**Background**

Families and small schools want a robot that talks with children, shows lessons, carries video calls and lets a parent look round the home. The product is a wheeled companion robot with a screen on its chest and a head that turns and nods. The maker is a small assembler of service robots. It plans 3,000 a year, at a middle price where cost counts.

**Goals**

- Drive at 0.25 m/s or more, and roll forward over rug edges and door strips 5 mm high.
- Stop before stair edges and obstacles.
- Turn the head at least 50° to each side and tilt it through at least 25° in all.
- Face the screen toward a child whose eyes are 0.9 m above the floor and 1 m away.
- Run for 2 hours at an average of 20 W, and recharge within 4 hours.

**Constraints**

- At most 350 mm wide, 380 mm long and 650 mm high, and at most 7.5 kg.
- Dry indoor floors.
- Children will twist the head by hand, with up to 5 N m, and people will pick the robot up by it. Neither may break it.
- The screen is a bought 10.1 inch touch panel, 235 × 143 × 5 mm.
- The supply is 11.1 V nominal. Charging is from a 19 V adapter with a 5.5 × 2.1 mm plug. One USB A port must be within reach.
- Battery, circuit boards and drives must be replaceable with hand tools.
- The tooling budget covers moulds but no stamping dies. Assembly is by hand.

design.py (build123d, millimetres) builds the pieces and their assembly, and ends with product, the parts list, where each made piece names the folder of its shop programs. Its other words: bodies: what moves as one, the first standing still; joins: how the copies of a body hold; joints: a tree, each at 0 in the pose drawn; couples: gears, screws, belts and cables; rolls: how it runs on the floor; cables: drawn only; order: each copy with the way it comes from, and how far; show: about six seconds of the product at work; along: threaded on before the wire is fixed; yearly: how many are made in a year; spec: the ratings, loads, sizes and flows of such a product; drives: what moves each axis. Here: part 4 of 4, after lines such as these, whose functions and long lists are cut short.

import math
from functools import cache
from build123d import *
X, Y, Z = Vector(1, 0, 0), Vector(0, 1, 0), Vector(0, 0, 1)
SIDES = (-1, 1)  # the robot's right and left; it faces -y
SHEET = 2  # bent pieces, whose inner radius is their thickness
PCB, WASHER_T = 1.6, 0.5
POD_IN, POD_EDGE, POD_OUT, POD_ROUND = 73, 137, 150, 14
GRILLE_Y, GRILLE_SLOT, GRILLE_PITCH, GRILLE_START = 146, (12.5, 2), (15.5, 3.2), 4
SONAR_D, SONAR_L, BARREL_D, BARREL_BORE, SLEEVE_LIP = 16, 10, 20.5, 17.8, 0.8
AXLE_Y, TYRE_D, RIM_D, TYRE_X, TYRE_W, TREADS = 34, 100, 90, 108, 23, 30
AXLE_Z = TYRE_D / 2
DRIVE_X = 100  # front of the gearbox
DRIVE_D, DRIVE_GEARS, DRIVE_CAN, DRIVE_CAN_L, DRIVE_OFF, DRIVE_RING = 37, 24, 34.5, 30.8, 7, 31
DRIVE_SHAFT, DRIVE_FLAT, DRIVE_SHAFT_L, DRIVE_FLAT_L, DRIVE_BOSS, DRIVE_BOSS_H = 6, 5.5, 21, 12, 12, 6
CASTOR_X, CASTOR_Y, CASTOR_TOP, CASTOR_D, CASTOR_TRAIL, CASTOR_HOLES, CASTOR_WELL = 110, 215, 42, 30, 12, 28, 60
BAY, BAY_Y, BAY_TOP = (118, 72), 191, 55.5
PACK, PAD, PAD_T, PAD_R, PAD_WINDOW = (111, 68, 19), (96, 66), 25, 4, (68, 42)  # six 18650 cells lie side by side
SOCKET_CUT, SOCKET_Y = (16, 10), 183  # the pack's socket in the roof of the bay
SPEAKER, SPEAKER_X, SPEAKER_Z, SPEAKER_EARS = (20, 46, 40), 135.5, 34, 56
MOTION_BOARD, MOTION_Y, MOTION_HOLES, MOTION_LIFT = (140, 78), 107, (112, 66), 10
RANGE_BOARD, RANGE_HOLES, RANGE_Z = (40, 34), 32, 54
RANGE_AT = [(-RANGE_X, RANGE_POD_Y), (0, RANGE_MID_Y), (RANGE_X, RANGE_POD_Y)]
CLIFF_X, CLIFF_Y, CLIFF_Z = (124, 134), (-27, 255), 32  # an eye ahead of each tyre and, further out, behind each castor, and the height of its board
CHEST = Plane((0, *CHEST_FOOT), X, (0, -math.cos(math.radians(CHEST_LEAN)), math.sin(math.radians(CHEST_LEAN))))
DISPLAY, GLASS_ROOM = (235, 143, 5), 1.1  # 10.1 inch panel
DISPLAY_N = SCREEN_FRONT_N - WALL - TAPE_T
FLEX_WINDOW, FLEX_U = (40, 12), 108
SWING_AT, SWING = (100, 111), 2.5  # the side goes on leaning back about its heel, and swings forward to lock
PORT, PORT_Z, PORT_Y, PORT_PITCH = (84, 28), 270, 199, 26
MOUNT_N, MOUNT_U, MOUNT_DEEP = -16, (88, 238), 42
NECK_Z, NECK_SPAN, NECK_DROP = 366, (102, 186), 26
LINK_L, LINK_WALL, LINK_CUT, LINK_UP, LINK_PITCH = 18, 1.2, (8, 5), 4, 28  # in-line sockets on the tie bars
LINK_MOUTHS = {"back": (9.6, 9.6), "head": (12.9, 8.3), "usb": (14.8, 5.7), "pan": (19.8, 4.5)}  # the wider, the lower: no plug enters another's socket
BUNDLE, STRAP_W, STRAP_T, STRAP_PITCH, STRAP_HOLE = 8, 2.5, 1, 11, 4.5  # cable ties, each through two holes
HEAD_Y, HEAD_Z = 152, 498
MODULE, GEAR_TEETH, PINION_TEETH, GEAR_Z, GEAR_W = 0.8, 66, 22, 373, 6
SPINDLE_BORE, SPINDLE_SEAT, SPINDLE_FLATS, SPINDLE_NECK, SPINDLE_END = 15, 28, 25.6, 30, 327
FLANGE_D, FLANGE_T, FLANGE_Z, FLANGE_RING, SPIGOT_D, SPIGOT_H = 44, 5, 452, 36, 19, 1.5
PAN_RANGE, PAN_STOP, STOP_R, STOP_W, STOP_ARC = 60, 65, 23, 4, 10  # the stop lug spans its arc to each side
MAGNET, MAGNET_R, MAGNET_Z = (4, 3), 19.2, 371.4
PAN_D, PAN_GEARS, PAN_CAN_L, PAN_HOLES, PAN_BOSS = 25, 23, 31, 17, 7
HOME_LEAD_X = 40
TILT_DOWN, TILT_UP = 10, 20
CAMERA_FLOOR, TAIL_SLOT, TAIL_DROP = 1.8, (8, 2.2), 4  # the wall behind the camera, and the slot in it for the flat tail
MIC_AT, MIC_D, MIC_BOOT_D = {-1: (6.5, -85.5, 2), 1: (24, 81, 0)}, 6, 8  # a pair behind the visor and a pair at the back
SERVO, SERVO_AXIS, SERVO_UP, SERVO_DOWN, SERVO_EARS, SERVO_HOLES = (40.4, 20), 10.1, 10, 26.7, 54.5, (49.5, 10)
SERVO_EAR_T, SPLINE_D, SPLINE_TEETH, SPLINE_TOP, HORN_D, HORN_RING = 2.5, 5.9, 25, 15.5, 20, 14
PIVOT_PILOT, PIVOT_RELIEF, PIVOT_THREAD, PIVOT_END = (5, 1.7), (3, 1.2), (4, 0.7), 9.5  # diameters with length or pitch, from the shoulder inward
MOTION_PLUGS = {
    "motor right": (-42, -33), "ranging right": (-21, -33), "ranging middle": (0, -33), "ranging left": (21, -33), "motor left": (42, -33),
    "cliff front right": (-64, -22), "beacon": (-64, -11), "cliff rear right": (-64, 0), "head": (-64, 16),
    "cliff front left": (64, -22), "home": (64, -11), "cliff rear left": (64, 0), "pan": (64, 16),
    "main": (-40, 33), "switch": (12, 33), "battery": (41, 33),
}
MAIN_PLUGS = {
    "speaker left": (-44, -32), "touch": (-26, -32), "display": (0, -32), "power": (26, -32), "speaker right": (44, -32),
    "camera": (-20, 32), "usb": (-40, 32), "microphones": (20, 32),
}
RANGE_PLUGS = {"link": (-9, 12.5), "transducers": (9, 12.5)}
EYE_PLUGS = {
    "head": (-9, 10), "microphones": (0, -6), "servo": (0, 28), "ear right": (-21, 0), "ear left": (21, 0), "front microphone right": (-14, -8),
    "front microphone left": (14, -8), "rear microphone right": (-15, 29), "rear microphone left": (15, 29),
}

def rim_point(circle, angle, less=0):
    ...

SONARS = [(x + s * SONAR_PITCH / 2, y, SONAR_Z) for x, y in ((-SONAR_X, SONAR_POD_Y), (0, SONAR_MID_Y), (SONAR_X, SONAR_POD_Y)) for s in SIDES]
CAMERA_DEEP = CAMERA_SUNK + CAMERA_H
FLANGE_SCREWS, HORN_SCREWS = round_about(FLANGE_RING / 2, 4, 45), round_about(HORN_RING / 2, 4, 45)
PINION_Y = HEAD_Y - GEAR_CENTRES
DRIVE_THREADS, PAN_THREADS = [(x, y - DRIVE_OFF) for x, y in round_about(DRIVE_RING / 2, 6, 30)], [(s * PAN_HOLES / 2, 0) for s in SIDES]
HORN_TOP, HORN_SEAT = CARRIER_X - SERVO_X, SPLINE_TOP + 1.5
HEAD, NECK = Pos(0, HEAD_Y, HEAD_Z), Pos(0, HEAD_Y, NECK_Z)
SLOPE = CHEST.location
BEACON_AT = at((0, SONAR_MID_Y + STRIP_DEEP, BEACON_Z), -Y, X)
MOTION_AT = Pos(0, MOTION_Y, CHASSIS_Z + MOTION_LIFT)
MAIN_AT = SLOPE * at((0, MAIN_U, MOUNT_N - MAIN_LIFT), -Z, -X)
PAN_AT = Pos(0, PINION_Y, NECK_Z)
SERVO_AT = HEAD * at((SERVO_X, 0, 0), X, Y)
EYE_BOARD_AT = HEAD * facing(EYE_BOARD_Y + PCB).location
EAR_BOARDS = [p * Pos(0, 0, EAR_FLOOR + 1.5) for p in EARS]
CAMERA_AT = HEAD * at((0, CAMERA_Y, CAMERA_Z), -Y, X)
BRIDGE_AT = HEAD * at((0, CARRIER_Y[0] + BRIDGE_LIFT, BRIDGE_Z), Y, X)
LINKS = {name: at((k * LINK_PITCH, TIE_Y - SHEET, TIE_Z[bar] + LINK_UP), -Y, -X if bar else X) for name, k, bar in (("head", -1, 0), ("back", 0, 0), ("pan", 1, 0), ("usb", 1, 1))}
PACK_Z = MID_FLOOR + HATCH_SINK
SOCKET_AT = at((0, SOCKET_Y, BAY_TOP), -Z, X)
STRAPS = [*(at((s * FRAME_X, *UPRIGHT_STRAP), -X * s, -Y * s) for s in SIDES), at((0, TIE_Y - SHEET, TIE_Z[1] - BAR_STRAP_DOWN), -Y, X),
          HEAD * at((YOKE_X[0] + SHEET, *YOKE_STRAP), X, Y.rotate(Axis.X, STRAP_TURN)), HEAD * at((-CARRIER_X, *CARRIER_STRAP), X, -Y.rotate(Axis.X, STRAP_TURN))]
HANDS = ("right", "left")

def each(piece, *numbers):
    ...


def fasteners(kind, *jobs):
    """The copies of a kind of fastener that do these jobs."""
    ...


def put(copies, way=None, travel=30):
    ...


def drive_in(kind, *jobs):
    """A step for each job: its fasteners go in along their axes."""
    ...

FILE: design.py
def tie_up(*numbers):
    return [{"put": [f"Cable tie-{k}"], "in_place": "tied"} for k in numbers]


def group(name, *steps):
    return {"group": name, "steps": list(steps)}


def made(name, material, finish, **more):
    return {name: {"folder": name.lower().replace(" ", "_"), "material": material, "finish": finish, **more}}


def unit(name, material, finish, grams, **more):
    return {"bought": name, "material": material, "finish": finish, "grams": grams, **more}


def tapped(points, start, end, d=3, pitch=0.5):
    return [{"male": False, "d": d, "pitch": pitch, "from": [x, y, start], "to": [x, y, end]} for x, y in points]


def spot(place, *point):
    return (place * Pos(*point)).position


def cable(d, *points, finish="black rubber", body="frame"):
    """A lead through points; a name among them is the body that carries the following ones."""
    placed = []
    for p in points:
        if isinstance(p, str):
            body = p
        else:
            placed.append((body, Vector(p)))
    ways = [(placed[min(k + 1, len(placed) - 1)][1] - p).normalized() + (p - placed[max(k - 1, 0)][1]).normalized() if 0 < k < len(placed) - 1 else
            placed[k + (k == 0)][1] - placed[k - (k > 0)][1] for k, (_, p) in enumerate(placed)]
    return {"d": d, "finish": finish, "through": [[b, list(p), list(w.normalized())] for (b, p), w in zip(placed, ways)]}


def twin(d, *points, gap=X, body="frame"):
    """A lead drawn as its two supply strands, red and black, side by side."""
    return [cable(d, *(Vector(p) + gap * (s * (d + 0.1) / 2) for p in points), finish=finish, body=body) for s, finish in zip(SIDES, ("red plastic", "black plastic"))]


def pack_lead(*points, coiled=False):
    """Plus, minus and the thermistor's wire, side by side; in a coil they lie one inside the other."""
    points = [Vector(p) for p in points]
    turns = [Z.cross(b - a) for a, b in zip(points[:1] + points, points[1:] + points[-1:])]
    sides = [turn.normalized() if coiled and turn.length > 1 else X for turn in turns]
    return [cable(d, *(p + side * off for p, side in zip(points, sides)), finish=finish) for d, off, finish in ((2, -1.05, "red plastic"), (2, 1.05, "black plastic"), (1, 3, "white plastic"))]


def motion_plug(name):
    """The last two points of a lead that comes down into a socket of the motion board."""
    return [spot(MOTION_AT, *MOTION_PLUGS[name], height) for height in (24, PCB + 0.5)]


def main_plug(name):
    return [spot(MAIN_AT, *MAIN_PLUGS[name], height) for height in (24, PCB + 6)]


def eye_plug(name):
    return [spot(EYE_BOARD_AT, *EYE_PLUGS[name], height) for height in (-9, -0.5)]


def ranging_plug(k, name):
    (x, y), (dx, dy) = RANGE_AT[k], RANGE_PLUGS[name]
    return [Vector(x + dx, y + dy, RANGE_Z + height) for height in (15, PCB + 0.5)]


def link_end(name, way, shift=0):
    """The last two points of a lead that comes into the mouth (1) or the back (-1) of a socket on a tie bar."""
    return [spot(LINKS[name], shift, along, LINK_WALL + LINK_MOUTHS[name][1] / 2) for along in (way * (LINK_L / 2 + 6), min(way, 0) * LINK_L / 2)]


def in_head(*points):
    return [spot(HEAD, *p) for p in points]


def tied(k, u, v):
    """Two points of a lead that runs through a cable tie, at u and v from the middle of the bundle."""
    return [spot(STRAPS[k], u, along, BUNDLE / 2 + v) for along in (-5, 5)]


def up_the_neck(x, y):
    """From the tie on the upper bar through the spindle's bore to the tie on the yoke, a length that takes the pan's twist; then in a half turn round the tilt axis, which opens and closes with a nod, to the tie on the carrier."""
    bore = [(1.3 * x, HEAD_Y + 1.3 * y, z) for z in (SPINDLE_END - 2, SPINDLE_END + 10, FLANGE_Z - 8, FLANGE_Z + 2)]
    rising, top, falling = (spot(HEAD, x + side, *tuple(rim_point((-2.7, 7.8, 19.4 + y), angle))[:2]) for side, angle in ((-28.4, 0), (-31, 45), (-35, 90)))
    return [*tied(2, x, -y), "neck", *bore, *in_head((x - 3.5, y - 2, -36), (x - 13, y - 7, -29.5), (x - 24.5, y - 6, -23.5)), *tied(3, y, x), rising, top, "head", falling, *tied(4, y, x)]


def mirrored(side, *points):
    return [(side * x, y, z) for x, y, z in points]


WHITE, BLUE, BLACK, CYAN = "#f4f5f7 plastic", "#0a7ad9 plastic", "black plastic", "#45cdec plastic"
DRIVE_UNIT = "gear motor 37 mm, 12 V, 60 rpm, 0.5 N m, encoder, shaft end tapped M3"
PAN_UNIT = "gear motor 25 mm, 12 V, 100:1, 60 rpm, 0.2 N m, encoder"
SERVO_UNIT = "hobby servo standard 55 g, metal gears, two ball bearings, 0.8 N m at 5 V"
CASTOR_UNIT = "swivel castor, top plate 36 x 36, 30 x 13 nylon, 15 kg"
FRONT, REAR = CHEST.z_dir, -CHEST.z_dir
HAND_OF = list(zip(SIDES, HANDS, (1, 2)))


def both(job):
    return [f"{job} {hand}" for hand in HANDS]


def drive_steps(s, hand, k):
    return [
        group(f"wheel {hand}", put(f"Wheel hub-{k}"), {"put": [f"Tyre-{k}"], "in_place": "poured"}),  # the tyre is injected round the hub in a mould of its own
        group(f"drive {hand}", put(f"Motor bracket-{k}"), *drive_in("Clinch nut M4", f"bracket {hand}"), put([f"Drive motor-{k}", f"Drive shaft-{k}"], -X * s),
              *drive_in("Screw M3x6", f"motor {hand}"), put(f"Wheel guard-{k}", X * s), *drive_in("Tapping screw", f"guard {hand}"),
              put(f"@wheel {hand}", X * s), *drive_in("Washer M3", f"wheel {hand}"), *drive_in("Screw M3x8", f"wheel {hand}")),
    ]


def flank_steps(s, hand, k):
    return [
        group(f"arm {hand}", put(f"Arm outer {hand}-1"), put(f"Arm inner {hand}-1", -X * s), *drive_in("Tapping screw", f"arm {hand}")),
        group(f"flank {hand}", put(f"Torso side {hand}-1"), put(f"@arm {hand}", X * s), *drive_in("Tapping screw", f"shoulder {hand}"),
              *drive_in("Stud washer", f"stud {hand}"), *drive_in("Tapping screw", f"stud {hand}")),
        {**put(f"@flank {hand}", X * s, 70), "turn": {"at": [0, *SWING_AT], "axis": [-1, 0, 0], "angle": SWING}}, *drive_in("Screw M3x8", f"flank {hand}"),
    ]


def ear_steps(s, hand, k):
    return [put(f"Side shell-{k}", X * s, 60), *drive_in("Screw M3x8", f"temple {hand}"), put(f"Ear ring-{k}", X * s), put(f"Ear board-{k}", X * s),
            *drive_in("Ear screw", f"ear {hand}"), put(f"Ear cap-{k}", X * s)]


def for_both(steps):
    return [step for hand in HAND_OF for step in steps(*hand)]


LOWER_LINKS = ["Head socket-1", "Power socket-1", "Pan socket-1"]
ORDER = [
    put("Base tray-1"),
    put(["Front window-1", "Pod window right-1", "Pod window left-1"], -Y), put("Battery socket-1", -Z, 60),
    *(put(each("Castor plate", k) + each("Castor fork", k) + each("Castor wheel", k), -Z, 50) for k in (1, 2)), *drive_in("Tapping screw", "castor"),
    put(each("Cliff sensor", 1, 2), Z, 80),
    *({"put": [f"Cliff sensor-{k}"], "path": [[0, 0, 4], [-4 * s, 0, 0], [0, 0, 80]]} for s, k in zip(SIDES, (3, 4))),  # the rear ones move outward under the pod's bevel
    *drive_in("Tapping screw", "cliff"),
    *(group(f"ranging {k}", put(f"Ranging board-{k}"), put(f"Infrared hood-{k}", Z)) for k in (1, 2, 3)),
    *({"put": [f"@ranging {k}"], "path": [[0, 7, 0], [0, 0, 60]]} for k in (1, 2, 3)), *drive_in("Tapping screw", "ranging"),
    put(each("Speaker", 1, 2), Z, 60), *drive_in("Tapping screw", "speaker"),
    *for_both(drive_steps),
    group("motion", put("Motion board-1"), put(fasteners("Pillar", "motion"), -Z), *drive_in("Screw M3x5", "motion")),
    group("chassis", put("Chassis-1"), *drive_in("Clinch nut M4", *both("cheek")), *drive_in("Clinch nut M3", "chassis"), put("@drive right", Z, 200), put("@drive left", Z, 200),
          *drive_in("Screw M4x8", "bracket"), put("@motion", Z, 170), *drive_in("Screw M3x5", "pillar")),
    put("@chassis", Z, 110), *drive_in("Screw M3x8", "chassis"),  # all leads are plugged to the motion board now, while it lies open
    *(group(f"sonar {k}", put(f"Sensor sleeve-{k}"), put(f"Transducer-{k}", -Y)) for k in range(1, 7)),
    group("beacon", put("Beacon window-1"), put("Infrared receiver-1", Y)),
    group("base top", put("Base top-1"), *(put(f"@sonar {k}", -Y) for k in range(1, 7)), put("@beacon", -Y)),
    put("@base top", Z, 150), *drive_in("Tapping screw", "base"),  # the sonar leads are plugged while the top hangs over the cheeks, and the torso's leads come up through it
    *for_both(lambda s, hand, k: [put(f"Wheel cover {hand}-1", X * s), *drive_in("Tapping screw", f"cover {hand}"), put(f"Hub disc-{k}", X * s), put(f"Hub cap-{k}", X * s)]),
    *for_both(lambda s, hand, k: [group(f"upright {hand}", put(f"Upright-{k}"), *drive_in("Clinch nut M3", f"upright {hand}"), *drive_in("Standoff", f"guide {hand}"))]),  # pressed on the flat sheet
    *(group(f"tie {k}", put(f"Tie bar-{k}"), *drive_in("Clinch nut M4", *both(f"tie {k}")), *drive_in("Clinch nut M3", f"tie {k}")) for k in (1, 2)),
    group("mount", put("Screen bracket-1"), *drive_in("Clinch nut M4", *both("mount")), *drive_in("Standoff", "main"), put("Display grommet-1", FRONT),
          put("Main board-1", REAR, 50), *drive_in("Screw M3x8", "main")),  # the data socket's lead is plugged to the main board now
    group("torso frame", put("@mount"), put("@upright right", -X), put("@upright left", X), *drive_in("Screw M4x8", *both("mount")),
          put("@tie 1", Y, 60), *drive_in("Screw M4x8", *both("tie 1")), put(LOWER_LINKS, -Y)),
    put("@torso frame", Z, 80), *drive_in("Screw M4x8", *both("cheek")),  # the frame stands on its guide pins, with the screw holes in line
    *tie_up(1, 2),  # these hold only leads from the base, which end at the main board or in the sockets on the lower tie bar
    put("Chest-1", FRONT, 60), *drive_in("Tapping screw", "chest"),
    group("screen", put("Screen bezel-1"), put("Display tape-1", REAR), put("Display-1", REAR), put("Screen back-1", REAR), *drive_in("Bezel screw", "bezel")),
    put("@screen", FRONT), *drive_in("Tapping screw", "screen"),
    *(group(f"microphone {k}", put(f"Microphone boot-{k}"), put(f"Microphone-{k}", Y if k < 3 else -Y)) for k in range(1, 5)),
    group("visor", put("Visor-1"), put(["Eye diffuser right-1", "Eye diffuser left-1"], Y, 50), put("@microphone 1", Y), put("@microphone 2", Y)),
    group("carrier", put("Head carrier-1"), *drive_in("Clinch nut M3", *both("carrier"), "tabs"), put("Pivot bush-1", -X), *drive_in("Short standoff", "bridge"),
          put("Camera board-1", Y), *drive_in("Screw M3x5", "bridge")),
    group("face", put("Face shell-1"), put("@visor", -Y, 50), put("Camera-1", -Y), put("Camera bezel-1", -Y), put("Eye baffle-1", Y, 90),
          put("Eye board-1", Y, 70), *drive_in("Tapping screw", "eyes"), put("@carrier", Y, 60), *drive_in("Tapping screw", "face")),
    group("rear", put("Rear shell-1"), put("@microphone 3", -Y, 80), put("@microphone 4", -Y, 80)),
    group("clutch", put("Clutch hub-1"), put("Home magnet-1", Z)),
    group("head", put("Spindle-1"), *(put(copy, -Z, 60) for copy in ("Clutch washer-1", "Clutch spring-1", "Neck gear-1", "@clutch", "Hub ring-1")),
          put("Yoke-1", Z), *drive_in("Screw M3x8", "yoke"), {"put": ["Tilt servo-1", "Servo shaft-1"], "path": [[-15, 0, 0], [0, 50, 0]]},
          *(step for kind in ("Screw M3x10", "Washer M3", "Lock nut M3") for step in drive_in(kind, "servo")), put("Servo horn-1", X), *drive_in("Screw M3x6", "spline"), *tie_up(4),
          put("@face", -Y, 100), *drive_in("Screw M3x5", "horn"), put("Pivot spacer-1", Y, 50), put("Pivot screw-1", -X), put("Pivot washer-1", X, 12), put("Pivot nut-1", X, 12), *tie_up(5),
          put("@rear", Y, 80), *drive_in("Screw M3x8", "rear"), *for_both(ear_steps)),
    group("support", put("Neck support-1"), put(["Bearing outer ring-1", "Bearing inner ring-1"], Z)),
    group("neck", put("Neck plate-1"), *drive_in("Clinch nut M4", *both("neck")), *drive_in("Clinch nut M3", "neck"), put("@support", -Z), *drive_in("Tapping screw", "support"),
          put(["Pan motor-1", "Pan shaft-1"], -Z, 40), *drive_in("Screw M3x5", "pan"), put("Neck pinion-1", Z), put("Sensor grommet-1", Z), put("Home sensor-1", Z),
          put("Collar-1", Z, 80), *drive_in("Screw M3x8", "collar"),
          put("@head", Z, 140), put("Thrust washer-1", -Z, 15), put("Circlip-1", -Z, 15)),  # on the bench, where gears, stop lug and circlip are in view
    put("@neck", Z, 150), *drive_in("Screw M4x8", *both("neck")),
    put("@tie 2", Y, 60), *drive_in("Screw M4x8", *both("tie 2")), {"put": ["Data socket-1"], "path": [[0, -8, 0], [0, 0, -36], [0, 90, 0]]}, *tie_up(3),  # the leads of head and neck are plugged through the open back
    *for_both(flank_steps),
    group("back", put("Back cover-1"), put(["Main switch-1", "Charge jack-1", "USB socket-1"], Y), put("Jack nut-1", -Y)),
    put("@back", Y, 180), *drive_in("Screw M3x8", "back"),  # its two plugs go into the power and the data socket while it stands off
    put("Battery pad-1", -Z, 50), put("Battery-1", -Z), put("Battery hatch-1", -Z), *drive_in("Tapping screw", "hatch"),  # the pack is plugged before it goes in
]

PRESSED_IN = {
    "Chassis-1": fasteners("Clinch nut M4", *both("cheek")) + fasteners("Clinch nut M3", "chassis"),
    "Screen bracket-1": fasteners("Clinch nut M4", *both("mount")) + fasteners("Standoff", "main"),
    "Neck plate-1": fasteners("Clinch nut M4", *both("neck")) + fasteners("Clinch nut M3", "neck"),
    "Head carrier-1": fasteners("Clinch nut M3", *both("carrier"), "tabs") + fasteners("Short standoff", "bridge") + ["Pivot bush-1"],
    **{f"Tie bar-{k}": fasteners("Clinch nut M4", *both(f"tie {k}")) + fasteners("Clinch nut M3", f"tie {k}") for k in (1, 2)},
    **{f"Motor bracket-{k}": fasteners("Clinch nut M4", f"bracket {hand}") for s, hand, k in HAND_OF},
    **{f"Upright-{k}": fasteners("Clinch nut M3", f"upright {hand}") + fasteners("Standoff", f"guide {hand}") for s, hand, k in HAND_OF},
    **{f"Sensor sleeve-{k}": [f"Transducer-{k}"] for k in range(1, 7)},
    **{f"Microphone boot-{k}": [f"Microphone-{k}"] for k in range(1, 5)},
    "Base top-1": each("Sensor sleeve", *range(1, 7)),
    "Visor-1": each("Microphone boot", 1, 2),
    "Rear shell-1": each("Microphone boot", 3, 4),
    "Base tray-1": each("Infrared hood", 1, 2, 3),
    "Clutch hub-1": ["Spindle-1"],  # a light grip takes the play out of the flats, which carry the torque
    "Neck support-1": ["Bearing outer ring-1"],  # the neck plate shuts it in
}
BONDED = [
    ("Front window-1", "Base tray-1"), ("Pod window right-1", "Base tray-1"), ("Pod window left-1", "Base tray-1"), ("Beacon window-1", "Base top-1"), ("Infrared receiver-1", "Beacon window-1"),
    ("Battery pad-1", "Base tray-1"), ("Home sensor-1", "Neck plate-1"), ("Visor-1", "Face shell-1"),
    ("Eye diffuser right-1", "Visor-1"), ("Eye diffuser left-1", "Visor-1"), ("Camera-1", "Face shell-1"), ("Camera bezel-1", "Face shell-1"),
    ("Display tape-1", "Screen bezel-1"), ("Display-1", "Display tape-1"),
]
THREAD_LOCKED = {
    **{f"Drive shaft-{k}": fasteners("Screw M3x8", f"wheel {hand}") for s, hand, k in HAND_OF},
    **{f"Drive motor-{k}": fasteners("Screw M3x6", f"motor {hand}") for s, hand, k in HAND_OF},
    "Pan motor-1": fasteners("Screw M3x5", "pan"),
    "Servo shaft-1": fasteners("Screw M3x6", "spline"),
    "Servo horn-1": fasteners("Screw M3x5", "horn"),
    "Spindle-1": fasteners("Screw M3x8", "yoke"),
    **{nut: [screw] for nut, screw in zip(fasteners("Clinch nut M4", *both("bracket"), *both("cheek")), fasteners("Screw M4x8", "bracket", *both("cheek")))},
}

# Rails
#   11.1 V, 5 A: the pack, through its protection board, its socket in the bay, the motion board's fuse and the main switch; these plugs and the switch bear 9 A or more.
#     Its 49 Wh last two hours at 20 W: 14 W for main board, display, sound and lights, and 6 W for driving.
#     A diode across the switch returns to the pack what the motors generate when the robot is pushed, and a suppressor clamps the rail. The ranging boards have a 0.2 A resettable fuse.
#   17 to 24 V, 2.9 A at most, at the jack (a 19 V 65 W adapter), through a 4 A fuse, past a two-way suppressor, and on through two diodes, which block a reversed adapter.
#     One feeds the charger, which fills the pack to 12.55 V at 1.5 A, ends on a timer, and pauses when the pack's thermistor is outside 0 to 40 C. The other feeds the 5 V converter.
#   5 V, 5 A at most: step-down converter on the motion board, fed through a diode each by the adapter or the switched pack, whichever is higher: plugged in, the robot runs on the adapter.
#     Branches: main board with display, camera, speakers and USB port (3.4 A at most; a 5 A fuse, and a switch by which the controller sheds them), lights (0.5 A resettable fuse),
#     and the servo, which has its own pair of wires, a 1.1 A resettable fuse, and a shunt and a switch, by which the controller lets go of a head that is held.
#     Switched off and plugged in, only the controller and the lights run: the ears pulse while the pack charges, stay lit when it is full, and blink on a fault.
#   3.3 V, 0.3 A: regulator on the motion board, for its controller, the encoders and the cliff, home and infrared sensors.
#   The motion board's plated holes tie its ground to the chassis through the brass pillars.
# Drivers and inputs
#   Wheel motors (0.7 A limit) and pan motor (0.3 A limit): an H-bridge each on the motion board, with a shunt that the controller reads; a six-wire lead carries motor and encoder.
#     The controller ramps the wheels at 1.5 m/s2, and the bridges then hold by shorting. It halves the speed in reverse and cuts it to a third in turns.
#   Tilt servo, eye and ear lights: outputs of the controller, by the sheathed seven-wire head lead through the spindle to the eye board, and from its sockets on.
#   Transducers: by pairs to the ranging boards, on leads with a service loop, and these by a six-wire lead each to the motion board. Cliff, home and infrared sensors: three-wire leads to it.
#     Each ranging board's infrared pair looks through a black hood and a parted window; with 1 mA in the emitter it trips at 230 from a white wall and at 80 from dark cloth.
#   Microphones: digital, with their own supply and ground from the main board. Camera: a flat tail to its bridge board in the head, and USB from there.
#   Display, touch glass, speakers and USB socket: leads to the main board, which has 5 V and the serial link from the motion board.
#   Head, neck, switch with jack, and USB port part at four sockets on the tie bars, each of another size and pitch. On the boards, sockets of one kind have one pin-out.
#   There is no stop button: the main switch cuts the drives and all else from the pack, and the controller stops the drives at a step, on overcurrent, on a lost link and while the charger is plugged in.
def side_cables(s, hand, k):
    encoder = DRIVE_X - DRIVE_GEARS - DRIVE_CAN_L - 9.5
    plug_z = AXLE_Z + DRIVE_OFF + DRIVE_CAN / 3
    front, rear = (Vector(s * x, y, CLIFF_Z + 7) for x, y in zip(CLIFF_X, CLIFF_Y))
    return [
        cable(3, *mirrored(s, (encoder, AXLE_Y, plug_z), (encoder - 13, AXLE_Y + 7, plug_z + 2), (encoder - 10, AXLE_Y + 28, plug_z + 6)), *motion_plug(f"motor {hand}")),
        *twin(1.6, *ranging_plug(2 * k - 2, "link")[::-1], *mirrored(s, (90, -16, 84), (52, 10, 88), (26, 50, 84)), *motion_plug(f"ranging {hand}")),
        cable(1.6, front, front + (-2 * s, 0, 6), *mirrored(s, (108, -28, 49), (84, -22, 52), (58, 2, 80), (58, 58, 82)), *motion_plug(f"cliff front {hand}")),
        cable(1.6, rear, rear + (-2 * s, 0, 7), *mirrored(s, (104, 254, 52), (80, 246, 54), (73, 215, 54), (73, 160, 62), (70, 120, 72)), *motion_plug(f"cliff rear {hand}")),
        cable(2, *mirrored(s, (SPEAKER_X - SPEAKER[0] / 2, GRILLE_Y, 56), (96, 138, 62), (68, 108, 82), (64, 88, 116)), *tied(k - 1, 0, 2.9), *mirrored(s, (62, 98, 228)),
              *main_plug(f"speaker {hand}"), finish="red plastic"),
        *twin(1, spot(EAR_BOARDS[k - 1], 0, 0, -0.5), *in_head(*mirrored(s, (60, -3, 0), (53, -40, -2), (38, -50, -2))), *eye_plug(f"ear {hand}"), gap=Z, body="head"),
        cable(1.2, *in_head(*mirrored(s, MIC_AT[-1], (7, -76, -2), (13, -65, -17), (14, -53, -19), (14, -46, -14))), *eye_plug(f"front microphone {hand}"), body="head"),
        cable(1.2, *in_head(*mirrored(s, MIC_AT[1], (23, 68, 4), (16, 36, 34), (15, -24, 33))), *eye_plug(f"rear microphone {hand}"), body="head"),
    ]


def sonar_lead(k):
    """Some 200 long, so that it is plugged while the top is still open; the loop lies clear of the tyres."""
    (x, y, z), rise = SONARS[k], 2.5 * (k % 2)
    if abs(x) > POD_IN:
        loop = mirrored(math.copysign(1, x), (abs(x) - 14, -38, 98 + rise), (60, -28, 100 + rise), (36, -26, 96 + rise), (28, -26, 86), (38, -27, 76 + rise), (84, -29, 78 + rise))
    else:
        loop = [(x, 10, 100), (x, 50, 106), (x, 62, 97), (x / 2, 50, 88), (9 + x / 8, 0, 86)]
    return cable(1.6, (x, y + SONAR_L + 2, z), (x, y + SONAR_L + 10, z), *loop, *ranging_plug(k // 2, "transducers"))


def panel_leads(k, u, v, x, depth):
    """The lead of switch or jack: from the motion board to its socket, and on to the back cover with slack for taking that off."""
    shift, s = 3 * SIDES[k], SIDES[k]
    return [
        cable(3, *motion_plug("switch")[::-1], (16 + 5 * k, 102, 84), (36 + 5 * k, 88, 125), *tied(1, u, v), (62, 110 + 5 * k, 212), (30, 140 + 5 * k, 202), (8 + shift, 164, 203),
              *link_end("back", -1, shift), finish="red plastic"),
        cable(3, *link_end("back", 1, shift)[::-1], (3 * shift, 156, 256), (12 * s, 104, 250), (26 * s, 88, 256), (38 * s, 106, 264), (x + 6 * s, 156, PORT_Z), (x, PORT_Y - depth, PORT_Z),
              finish="red plastic"),
    ]


# The pack's lead is 160 long, so that the pack lies outside while it is plugged; it is stowed in one turn in the pad's window
PACK_COIL = [(-8, 13, 0), (-20, 11, 2.5), (-28, -1, 2.5), (-19, -14, 2.5), (0, -16, 2.5), (19, -14, 2.5), (28, -1, 3.5), (21, 12, 5), (8, 12, 6.5), (0, 2, 7.5), (0, -6, 10.5)]
CABLES = [
    *pack_lead(*((x, BAY_Y + y, PACK_Z + PACK[2] + z) for x, y, z in PACK_COIL), spot(SOCKET_AT, 0, 0, 2), spot(SOCKET_AT, 0, 0, -6), coiled=True),
    *pack_lead(spot(SOCKET_AT, 0, 0, -12), (4, SOCKET_Y - 8, 76), (28, 156, 76), *motion_plug("battery")),
    *for_both(side_cables),
    *twin(1.6, *ranging_plug(1, "link")[::-1], (-4, 4, 82), (0, 50, 80), *motion_plug("ranging middle")),
    *(sonar_lead(k) for k in range(len(SONARS))),
    cable(1.6, spot(BEACON_AT, 0, 0, -4.5), spot(BEACON_AT, 0, 0, -22), (-22, 20, 108), (-48, 72, 90), *motion_plug("beacon")),
    cable(4, *motion_plug("main")[::-1], (-40, 102, 84), (-46, 86, 125), *tied(0, -2, 0), (-52, 94, 228), *main_plug("power")),
    *panel_leads(0, -2, 1.15, 3.5 - PORT_PITCH, 19), *panel_leads(1, 0, -2.3, 0, 13),
    cable(3.5, *main_plug("usb")[::-1], (42, 112, 320), (36, 146, 336), (30, 164, 334), *link_end("usb", -1)),
    cable(3.5, *link_end("usb", 1)[::-1], (31, 160, 281), (44, 128, 288), (58, 102, 280), (62, 98, 260), (58, 120, 251), (38, 146, 266), (PORT_PITCH, 170, PORT_Z),
          (PORT_PITCH, PORT_Y - 16, PORT_Z)),  # with slack for taking the back cover off
    *(cable(1, *(spot(SLOPE, x, FLEX_U + du, n) for n in (DISPLAY_N - DISPLAY[2], MOUNT_N - 5, -36)), *main_plug(name), finish="white plastic")
      for name, x, du in (("display", 0, -1), ("touch", 10, 1))),  # flat cables, 25.5 and 6 wide
    cable(3, *motion_plug("pan")[::-1], (58, 96, 86), (54, 86, 125), *tied(1, 2, 1.15), (66, 118, 212), (48, 144, 204), (30, 165, 203), *link_end("pan", -1, -3)),
    cable(3, *link_end("pan", 1, -3)[::-1], (20, 156, 260), (4, 116, 274), spot(PAN_AT, 0, -PAN_D / 3, -PAN_GEARS - PAN_CAN_L - 22), spot(PAN_AT, 0, -PAN_D / 3, -PAN_GEARS - PAN_CAN_L - 9.5)),
    cable(1.4, *motion_plug("home")[::-1], (60, 90, 125), *tied(1, 0, 0), (68, 122, 210), (52, 148, 202), (35, 167, 204), *link_end("pan", -1, 3)),
    cable(1.4, *link_end("pan", 1, 3)[::-1], (40, 160, 282), *(spot(NECK, *p) for p in ((HOME_LEAD_X, 0, -20), (HOME_LEAD_X - 1, 0, 2), (HOME_LEAD_X - 7, 0, 5.5))),
          spot(NECK, MAGNET_R + 8, 0, SHEET + 1.5), spot(NECK, MAGNET_R + 2, 0, SHEET + 0.8)),
    cable(4, *motion_plug("head")[::-1], (-56, 96, 88), (-54, 90, 125), *tied(0, 2, 0), (-66, 118, 212), (-48, 144, 202), (-32, 164, 201), *link_end("head", -1)),
    cable(4, *link_end("head", 1)[::-1], (-10, 168, 272), *up_the_neck(-1.9, 0), *in_head((-37, -30, 12), (-29, -36, 9.5), (-17, -38, 9)), *eye_plug("head")),
    cable(3, *main_plug("microphones")[::-1], (-20, 132, 272), (-4, 162, 268), *up_the_neck(1.6, -1.6), *in_head((-29, -29, 4), (-10, -36, -4)), *eye_plug("microphones")),
    cable(3, *main_plug("camera")[::-1], (20, 132, 272), (6, 164, 266), *up_the_neck(1.6, 1.6), *in_head((-29, -32, 13), (-18, -32, 17), (-8, -16, 26), (-2, -12, 39)), spot(BRIDGE_AT, 0, 6, 16), spot(BRIDGE_AT, 0, 6, PCB + 4.5)),
    cable(0.3, *(spot(CAMERA_AT, 0, -TAIL_DROP, -CAMERA_DEEP - back) for back in (0, CAMERA_FLOOR + 2)), spot(BRIDGE_AT, 0, -14, 6), spot(BRIDGE_AT, 0, -6.5, PCB + 1.5), body="head", finish="amber plastic"),  # flat tail
    cable(2, *(spot(SERVO_AT, 0, SERVO_AXIS + up, 4 - SERVO_DOWN) for up in (0, 8)), *in_head((-10, 10, 28), (-24, 8, 34)), "head", *in_head((-35, -5, 32)), *tied(4, 2.9, -0.9),
          *in_head((-33, -32, 15), (-22, -35, 19), (-6, -39, 26)), *eye_plug("servo"), body="neck", finish="red plastic"),  # its bow ends at the carrier's tie as well
]

product = {
    "name": "Companion robot with screen",
    "yearly": 3000,
    "pieces": {
        **{k: v for name in ("Base tray", "Base top", "Battery hatch", "Chest", "Screen back", "Screen bezel", "Torso side right", "Torso side left", "Back cover", "Collar",
                             "Face shell", "Rear shell", "Side shell", "Ear cap") for k, v in made(name, "ABS", WHITE).items()},
        **{k: v for name in ("Wheel cover right", "Wheel cover left", "Hub cap", "Arm inner right", "Arm outer right", "Arm inner left", "Arm outer left") for k, v in made(name, "ABS", BLUE).items()},
        **{k: v for name in ("Hub disc", "Eye baffle", "Camera bezel", "Wheel guard") for k, v in made(name, "ABS", BLACK).items()},
        **{k: v for name in ("Front window", "Pod window right", "Pod window left", "Beacon window", "Visor") for k, v in made(name, "PC", BLACK).items()},
        **{k: v for name in ("Ear ring", "Eye diffuser right", "Eye diffuser left") for k, v in made(name, "PC", CYAN).items()},
        **{k: v for name in ("Upright", "Tie bar", "Screen bracket", "Neck plate", "Head carrier") for k, v in made(name, "aluminium 5052-H32", "aluminium").items()},
        **{k: v for name in ("Motion board", "Ranging board", "Eye board", "Ear board") for k, v in made(name, "FR4", "green").items()},
        **made("Chassis", "mild steel S235", "zinc steel"),
        **made("Motor bracket", "mild steel S235", "zinc steel"),
        **made("Yoke", "steel DC01", "zinc steel"),
        **made("Spindle", "aluminium 6061-T6", "aluminium"),
        **made("Neck gear", "PA6", "white plastic"),
        **made("Clutch hub", "acetal (POM)", BLACK),
        **made("Neck pinion", "PBT-GF30", BLACK),
        **made("Wheel hub", "PA6-GF30", BLACK),
        **made("Neck support", "acetal (POM)", BLACK),
        **made("Tyre", "TPE", "black rubber"),
        **made("Sensor sleeve", "silicone", WHITE),
        **made("Microphone boot", "silicone", "black rubber"),
        **made("Infrared hood", "silicone", "black rubber"),
        **made("Pivot screw", "alloy steel 42CrMo4", "blackened steel", threads=[{"male": True, "d": PIVOT_THREAD[0], "pitch": PIVOT_THREAD[1], "from": [0, 0, -PIVOT_PILOT[1] - PIVOT_RELIEF[1]], "to": [0, 0, -PIVOT_END]}]),
        **made("Battery pad", "foam", "black"),
        **made("Display tape", "foam", "black"),
        "Drive motor": unit(DRIVE_UNIT, "steel", "zinc steel", 170, threads=tapped(DRIVE_THREADS, 0, -3)),
        "Drive shaft": unit(DRIVE_UNIT, "steel", "steel", 7, threads=tapped([(0, 0)], DRIVE_SHAFT_L, DRIVE_SHAFT_L - 8)),
        "Pan motor": unit(PAN_UNIT, "steel", "zinc steel", 95, threads=tapped(PAN_THREADS, 0, -3)),
        "Pan shaft": unit(PAN_UNIT, "steel", "steel", 1.3),
        "Tilt servo": unit(SERVO_UNIT, "PA6-GF30", BLACK, 54),
        "Servo shaft": unit(SERVO_UNIT, "steel", "steel", 1.2, threads=tapped([(0, 0)], SPLINE_TOP, SPLINE_TOP - 6)),
        "Servo horn": unit("servo saver for a 25-tooth spline, with disc, yields at 0.5 N m", "aluminium", "aluminium", 7, threads=tapped(HORN_SCREWS, HORN_TOP, HORN_TOP - 4)),
        "Castor plate": unit(CASTOR_UNIT, "steel", "zinc steel", 24),
        "Castor fork": unit(CASTOR_UNIT, "steel", "zinc steel", 17),
        "Castor wheel": unit(CASTOR_UNIT, "PA6", BLACK, 10),
        "Battery": unit("lithium-ion pack 6 x 18650, 11.1 V 4400 mAh, with protection board and thermistor", "cells in a PVC sleeve", "blue plastic", 285),
        "Display": unit("LCD panel 10.1 inch with touch glass, 5 V 2.5 W", "glass", "#10161c plastic", 300),
        "Main board": unit("Android board, quad-core ARM, 16 GB, Wi-Fi with antenna, stereo amplifier and heat sink, 5 V 5 W", "FR4", "green", 110),
        "Camera": unit("camera module 13 megapixel, 8.5 x 8.5, with flat tail", "glass", BLACK, 1),
        "Camera board": unit("USB bridge board for a 13 megapixel camera module, 44 x 18, 5 V 1 W", "FR4", "green", 4),
        "Speaker": unit("box loudspeaker 46 x 40 x 20, 4 ohm 3 W", "ABS", BLACK, 42),
        "Microphone": unit("omnidirectional digital microphone, PDM output, 6 mm can, 3.3 V, with lead", "aluminium", "aluminium", 0.2),
        "Transducer": unit("closed ultrasonic transducer 16 mm, 40 kHz", "aluminium", "#7d8488 paint", 3),
        "Cliff sensor": unit("reflective infrared cliff sensor module, 3.3 V", "FR4", BLACK, 3),
        "Infrared receiver": unit("infrared receiver 38 kHz, 3.3 V", "epoxy", BLACK, 0.5),
        "Home sensor": unit("Hall switch, flat package, 3.3 V", "epoxy", BLACK, 0.1),
        "Main switch": unit("snap-in rocker switch 21 x 15, one pole, 10 A", "PA6", BLACK, 4),
        "Battery socket": unit("snap-in keyed power socket, three poles, 9 A", "PA6", "white plastic", 4),
        "Power socket": unit("keyed in-line socket with snap-in foot, 2 x 2 poles, pitch 4.2, 9 A", "PA6", "white plastic", 3),
        "Head socket": unit("keyed in-line socket with snap-in foot, 2 x 4 poles, pitch 3, 5 A", "PA6", BLACK, 3),
        "Data socket": unit("keyed in-line socket with snap-in foot, 5 poles, pitch 2.5, 3 A", "PA6", "blue plastic", 2),
        "Pan socket": unit("keyed in-line socket with snap-in foot, 9 poles, pitch 2, 2 A", "PA6", "grey plastic", 2),
        "USB socket": unit("snap-in USB A panel socket", "PA6", BLACK, 5),
        "Charge jack": {"bought": "JACK 5.5x2.1"},
        "Jack nut": {"bought": "ISO4035 M8x1"},
        "Bearing outer ring": {"bought": "BEARING 6805"},
        "Bearing inner ring": {"bought": "BEARING 6805"},
        "Home magnet": {"bought": "MAGNET 4x3"},
        "Thrust washer": unit("shim ring DIN 988 25 x 35 x 1", "steel", "steel", 3.7),
        "Hub ring": unit("shaft snap ring SW 28, 1.5 thick, without lugs", "spring steel", "blackened steel", 2.4, flexible=True),
        "Clutch washer": unit("shim ring DIN 988 28 x 40 x 1", "steel", "steel", 5),
        "Clutch spring": unit("wave spring washer for bearing 6203, 39.6 x 33.2 x 0.5, 70 N", "spring steel", "bright steel", 1.4, flexible=True),
        "Stud washer": unit("large or penny washer ISO7093 M3, 9 x 0.8, zinc steel", "mild steel", "zinc steel", 0.35),
        "Pivot spacer": unit("nylon spacer, bore 8.2, outside 12.7, 6.35 long", "PA6", "white plastic", 0.5),
        "Circlip": unit("shaft circlip DIN 471 25 x 1.2", "spring steel", "blackened steel", 1.9, flexible=True),
        "Pivot bush": unit("dry-running polymer collar bush, bore 8, outside 10, 3 long", "acetal (POM)", "grey plastic", 0.3),
        "Pivot washer": {"bought": "ISO7089 M4"},
        "Pivot nut": {"bought": "ISO10511 M4"},
        "Display grommet": unit("oval rubber grommet for a 38 x 14 slot, bore 32 x 8, 2 mm panel", "rubber", "black rubber", 3, flexible=True),
        "Sensor grommet": unit("rubber grommet for a 12 mm hole, 12 x 8, 2 mm panel", "rubber", "black rubber", 1, flexible=True),
        "Cable tie": unit("nylon cable tie 2.5 wide, 80 N, tail cut off", "PA6", "white plastic", 0.2, flexible=True),
        "Pillar": unit("hexagon standoff M3 x 8, female-female, 5.5 across flats, brass", "brass", "brass", 1.4, threads=tapped([(0, 0)], 0, MOTION_LIFT - SHEET)),
        "Tapping screw": {"bought": "TAPPING 2.9x9.5"},
        "Bezel screw": {"bought": "TAPPING 2.2x6.5"},
        "Ear screw": {"bought": "TAPPING 2.2x9.5"},
        "Screw M3x5": {"bought": "ISO7045 M3x5"},
        "Screw M3x6": {"bought": "ISO7045 M3x6"},
        "Screw M3x8": {"bought": "ISO7045 M3x8"},
        "Screw M3x10": {"bought": "ISO7045 M3x10"},
        "Washer M3": {"bought": "ISO7089 M3"},
        "Lock nut M3": {"bought": "ISO10511 M3"},
        "Screw M4x8": {"bought": "ISO7045 M4x8"},
        "Clinch nut M3": {"bought": "CLINCH M3"},
        "Clinch nut M4": {"bought": "CLINCH M4"},
        "Standoff": {"bought": "STANDOFF M3x10"},
        "Short standoff": {"bought": "STANDOFF M3x6"},
    },
    "bodies": {
        "frame": ["Base tray-1"],
        **{f"wheel {hand}": [f"Wheel hub-{k}", f"Tyre-{k}", f"Drive shaft-{k}", f"Washer M3-{k}", *fasteners("Screw M3x8", f"wheel {hand}")] for s, hand, k in HAND_OF},
        **{f"castor fork {hand}": [f"Castor fork-{k}"] for s, hand, k in HAND_OF},
        **{f"castor wheel {hand}": [f"Castor wheel-{k}"] for s, hand, k in HAND_OF},
        "pinion": ["Neck pinion-1", "Pan shaft-1"],
        "neck": ["Spindle-1", "Clutch hub-1", "Neck gear-1", "Hub ring-1", "Clutch spring-1", "Clutch washer-1", "Home magnet-1", "Bearing inner ring-1", "Thrust washer-1", "Circlip-1",
                 "Yoke-1", "Tilt servo-1", "Pivot screw-1", "Pivot spacer-1", "Pivot washer-1", "Pivot nut-1", "Cable tie-4",
                 *fasteners("Screw M3x8", "yoke"), *(copy for kind in ("Screw M3x10", "Washer M3", "Lock nut M3") for copy in fasteners(kind, "servo"))],
        "head": ["Head carrier-1", "Servo shaft-1", "Servo horn-1", "Pivot bush-1", "Cable tie-5", "Face shell-1", "Rear shell-1", "Visor-1", "Eye diffuser right-1", "Eye diffuser left-1", "Eye baffle-1", "Eye board-1",
                 "Camera bezel-1", "Camera-1", "Camera board-1", *(copy for piece in ("Side shell", "Ear ring", "Ear board", "Ear cap") for copy in each(piece, 1, 2)),
                 *(copy for piece in ("Microphone boot", "Microphone", "Ear screw") for copy in each(piece, 1, 2, 3, 4)), *fasteners("Tapping screw", "eyes", "face"),
                 *fasteners("Short standoff", "bridge"), *fasteners("Screw M3x6", "spline"), *fasteners("Screw M3x5", "horn", "bridge"),
                 *fasteners("Screw M3x8", "rear", *both("temple")), *fasteners("Clinch nut M3", *both("carrier"), "tabs")],
    },
    "joins": [
        *([copy, host, "press"] for host, copies in PRESSED_IN.items() for copy in copies),
        *([a, b, "glue"] for a, b in BONDED),
        *([screw, host, "glue"] for host, screws in THREAD_LOCKED.items() for screw in screws),
        *([f"Cable tie-{k}", host, "tie"] for k, host in enumerate(("Upright-1", "Upright-2", "Tie bar-2", "Yoke-1", "Head carrier-1"), 1)),
        *([f"Tyre-{k}", f"Wheel hub-{k}", "overmould"] for k in (1, 2)),
        *for_both(lambda s, hand, k: [[f"Hub cap-{k}", f"Wheel cover {hand}-1", "snap"], [f"Ear cap-{k}", f"Ear ring-{k}", "snap"]]),
        ["Main switch-1", "Back cover-1", "snap"],
        ["USB socket-1", "Back cover-1", "snap"],
        ["Battery socket-1", "Base tray-1", "snap"],
        *([copy, "Tie bar-1", "snap"] for copy in LOWER_LINKS),
        ["Data socket-1", "Tie bar-2", "snap"],
        ["Circlip-1", "Spindle-1", "snap"],
        ["Hub ring-1", "Spindle-1", "snap"],
    ],

    "joints": [
        *for_both(lambda s, hand, k: [
            {"name": f"wheel {hand}", "type": "hinge", "on": "frame", "moves": f"wheel {hand}", "at": [s * TYRE_X, AXLE_Y, AXLE_Z], "axis": [1, 0, 0]},
            {"name": f"castor swivel {hand}", "type": "hinge", "on": "frame", "moves": f"castor fork {hand}", "at": [s * CASTOR_X, CASTOR_Y, CASTOR_TOP - 6], "axis": [0, 0, 1]},
            {"name": f"castor wheel {hand}", "type": "hinge", "on": f"castor fork {hand}", "moves": f"castor wheel {hand}", "at": [s * CASTOR_X, CASTOR_Y + CASTOR_TRAIL, CASTOR_D / 2],
             "axis": [1, 0, 0]},
        ]),
        {"name": "head pan", "type": "hinge", "on": "frame", "moves": "neck", "at": [0, HEAD_Y, NECK_Z], "axis": [0, 0, 1], "range": [-PAN_RANGE, PAN_RANGE]},
        {"name": "pan pinion", "type": "hinge", "on": "frame", "moves": "pinion", "at": [0, PINION_Y, NECK_Z], "axis": [0, 0, 1]},
        {"name": "head tilt", "type": "hinge", "on": "neck", "moves": "head", "at": [0, HEAD_Y, HEAD_Z], "axis": [-1, 0, 0], "range": [-TILT_DOWN, TILT_UP]},
    ],
    "couples": [{"follows": "pan pinion", "drive": "head pan", "ratio": -GEAR_TEETH / PINION_TEETH, "between": ["Neck pinion-1", "Neck gear-1"]}],
    "drives": [  # at 11.1 V; the bridges' current limits and the servo saver set the peaks
        *({"joint": f"wheel {hand}", "by": [f"Drive motor-{k}", f"Drive shaft-{k}"], "rated": 0.4, "peak": 0.65, "speed": 330, "brake": False} for s, hand, k in HAND_OF),
        {"joint": "head pan", "by": ["Pan motor-1", "Pan shaft-1"], "rated": 0.2, "peak": 0.45, "speed": 60, "brake": False},
        {"joint": "head tilt", "by": ["Tilt servo-1", "Servo shaft-1"], "rated": 0.3, "peak": 0.5, "speed": 40, "brake": False},
    ],
    "rolls": {"along": [0, -1, 0], "wheels": for_both(lambda s, hand, k: [[f"wheel {hand}", f"Tyre-{k}"], [f"castor wheel {hand}", f"Castor wheel-{k}"]])},
    "cables": CABLES,
    "order": ORDER,
    "show": [
        {"move": {"roll": 300}, "seconds": 1.5},
        {"light": True, "seconds": 0.4},
        {"move": {"head pan": -45, "head tilt": TILT_UP}, "seconds": 1},
        {"move": {"head pan": 45, "head tilt": 5}, "seconds": 1.6},
        {"move": {"head pan": 0, "head tilt": -TILT_DOWN}, "seconds": 0.9},
        {"move": {"roll": 0, "head tilt": 0}, "seconds": 3},
    ],
    "spec": {"size": [305, 338, 590], "grams": 6000, "volts": 11.1, "watts": 20, "run_hours": 2},
}
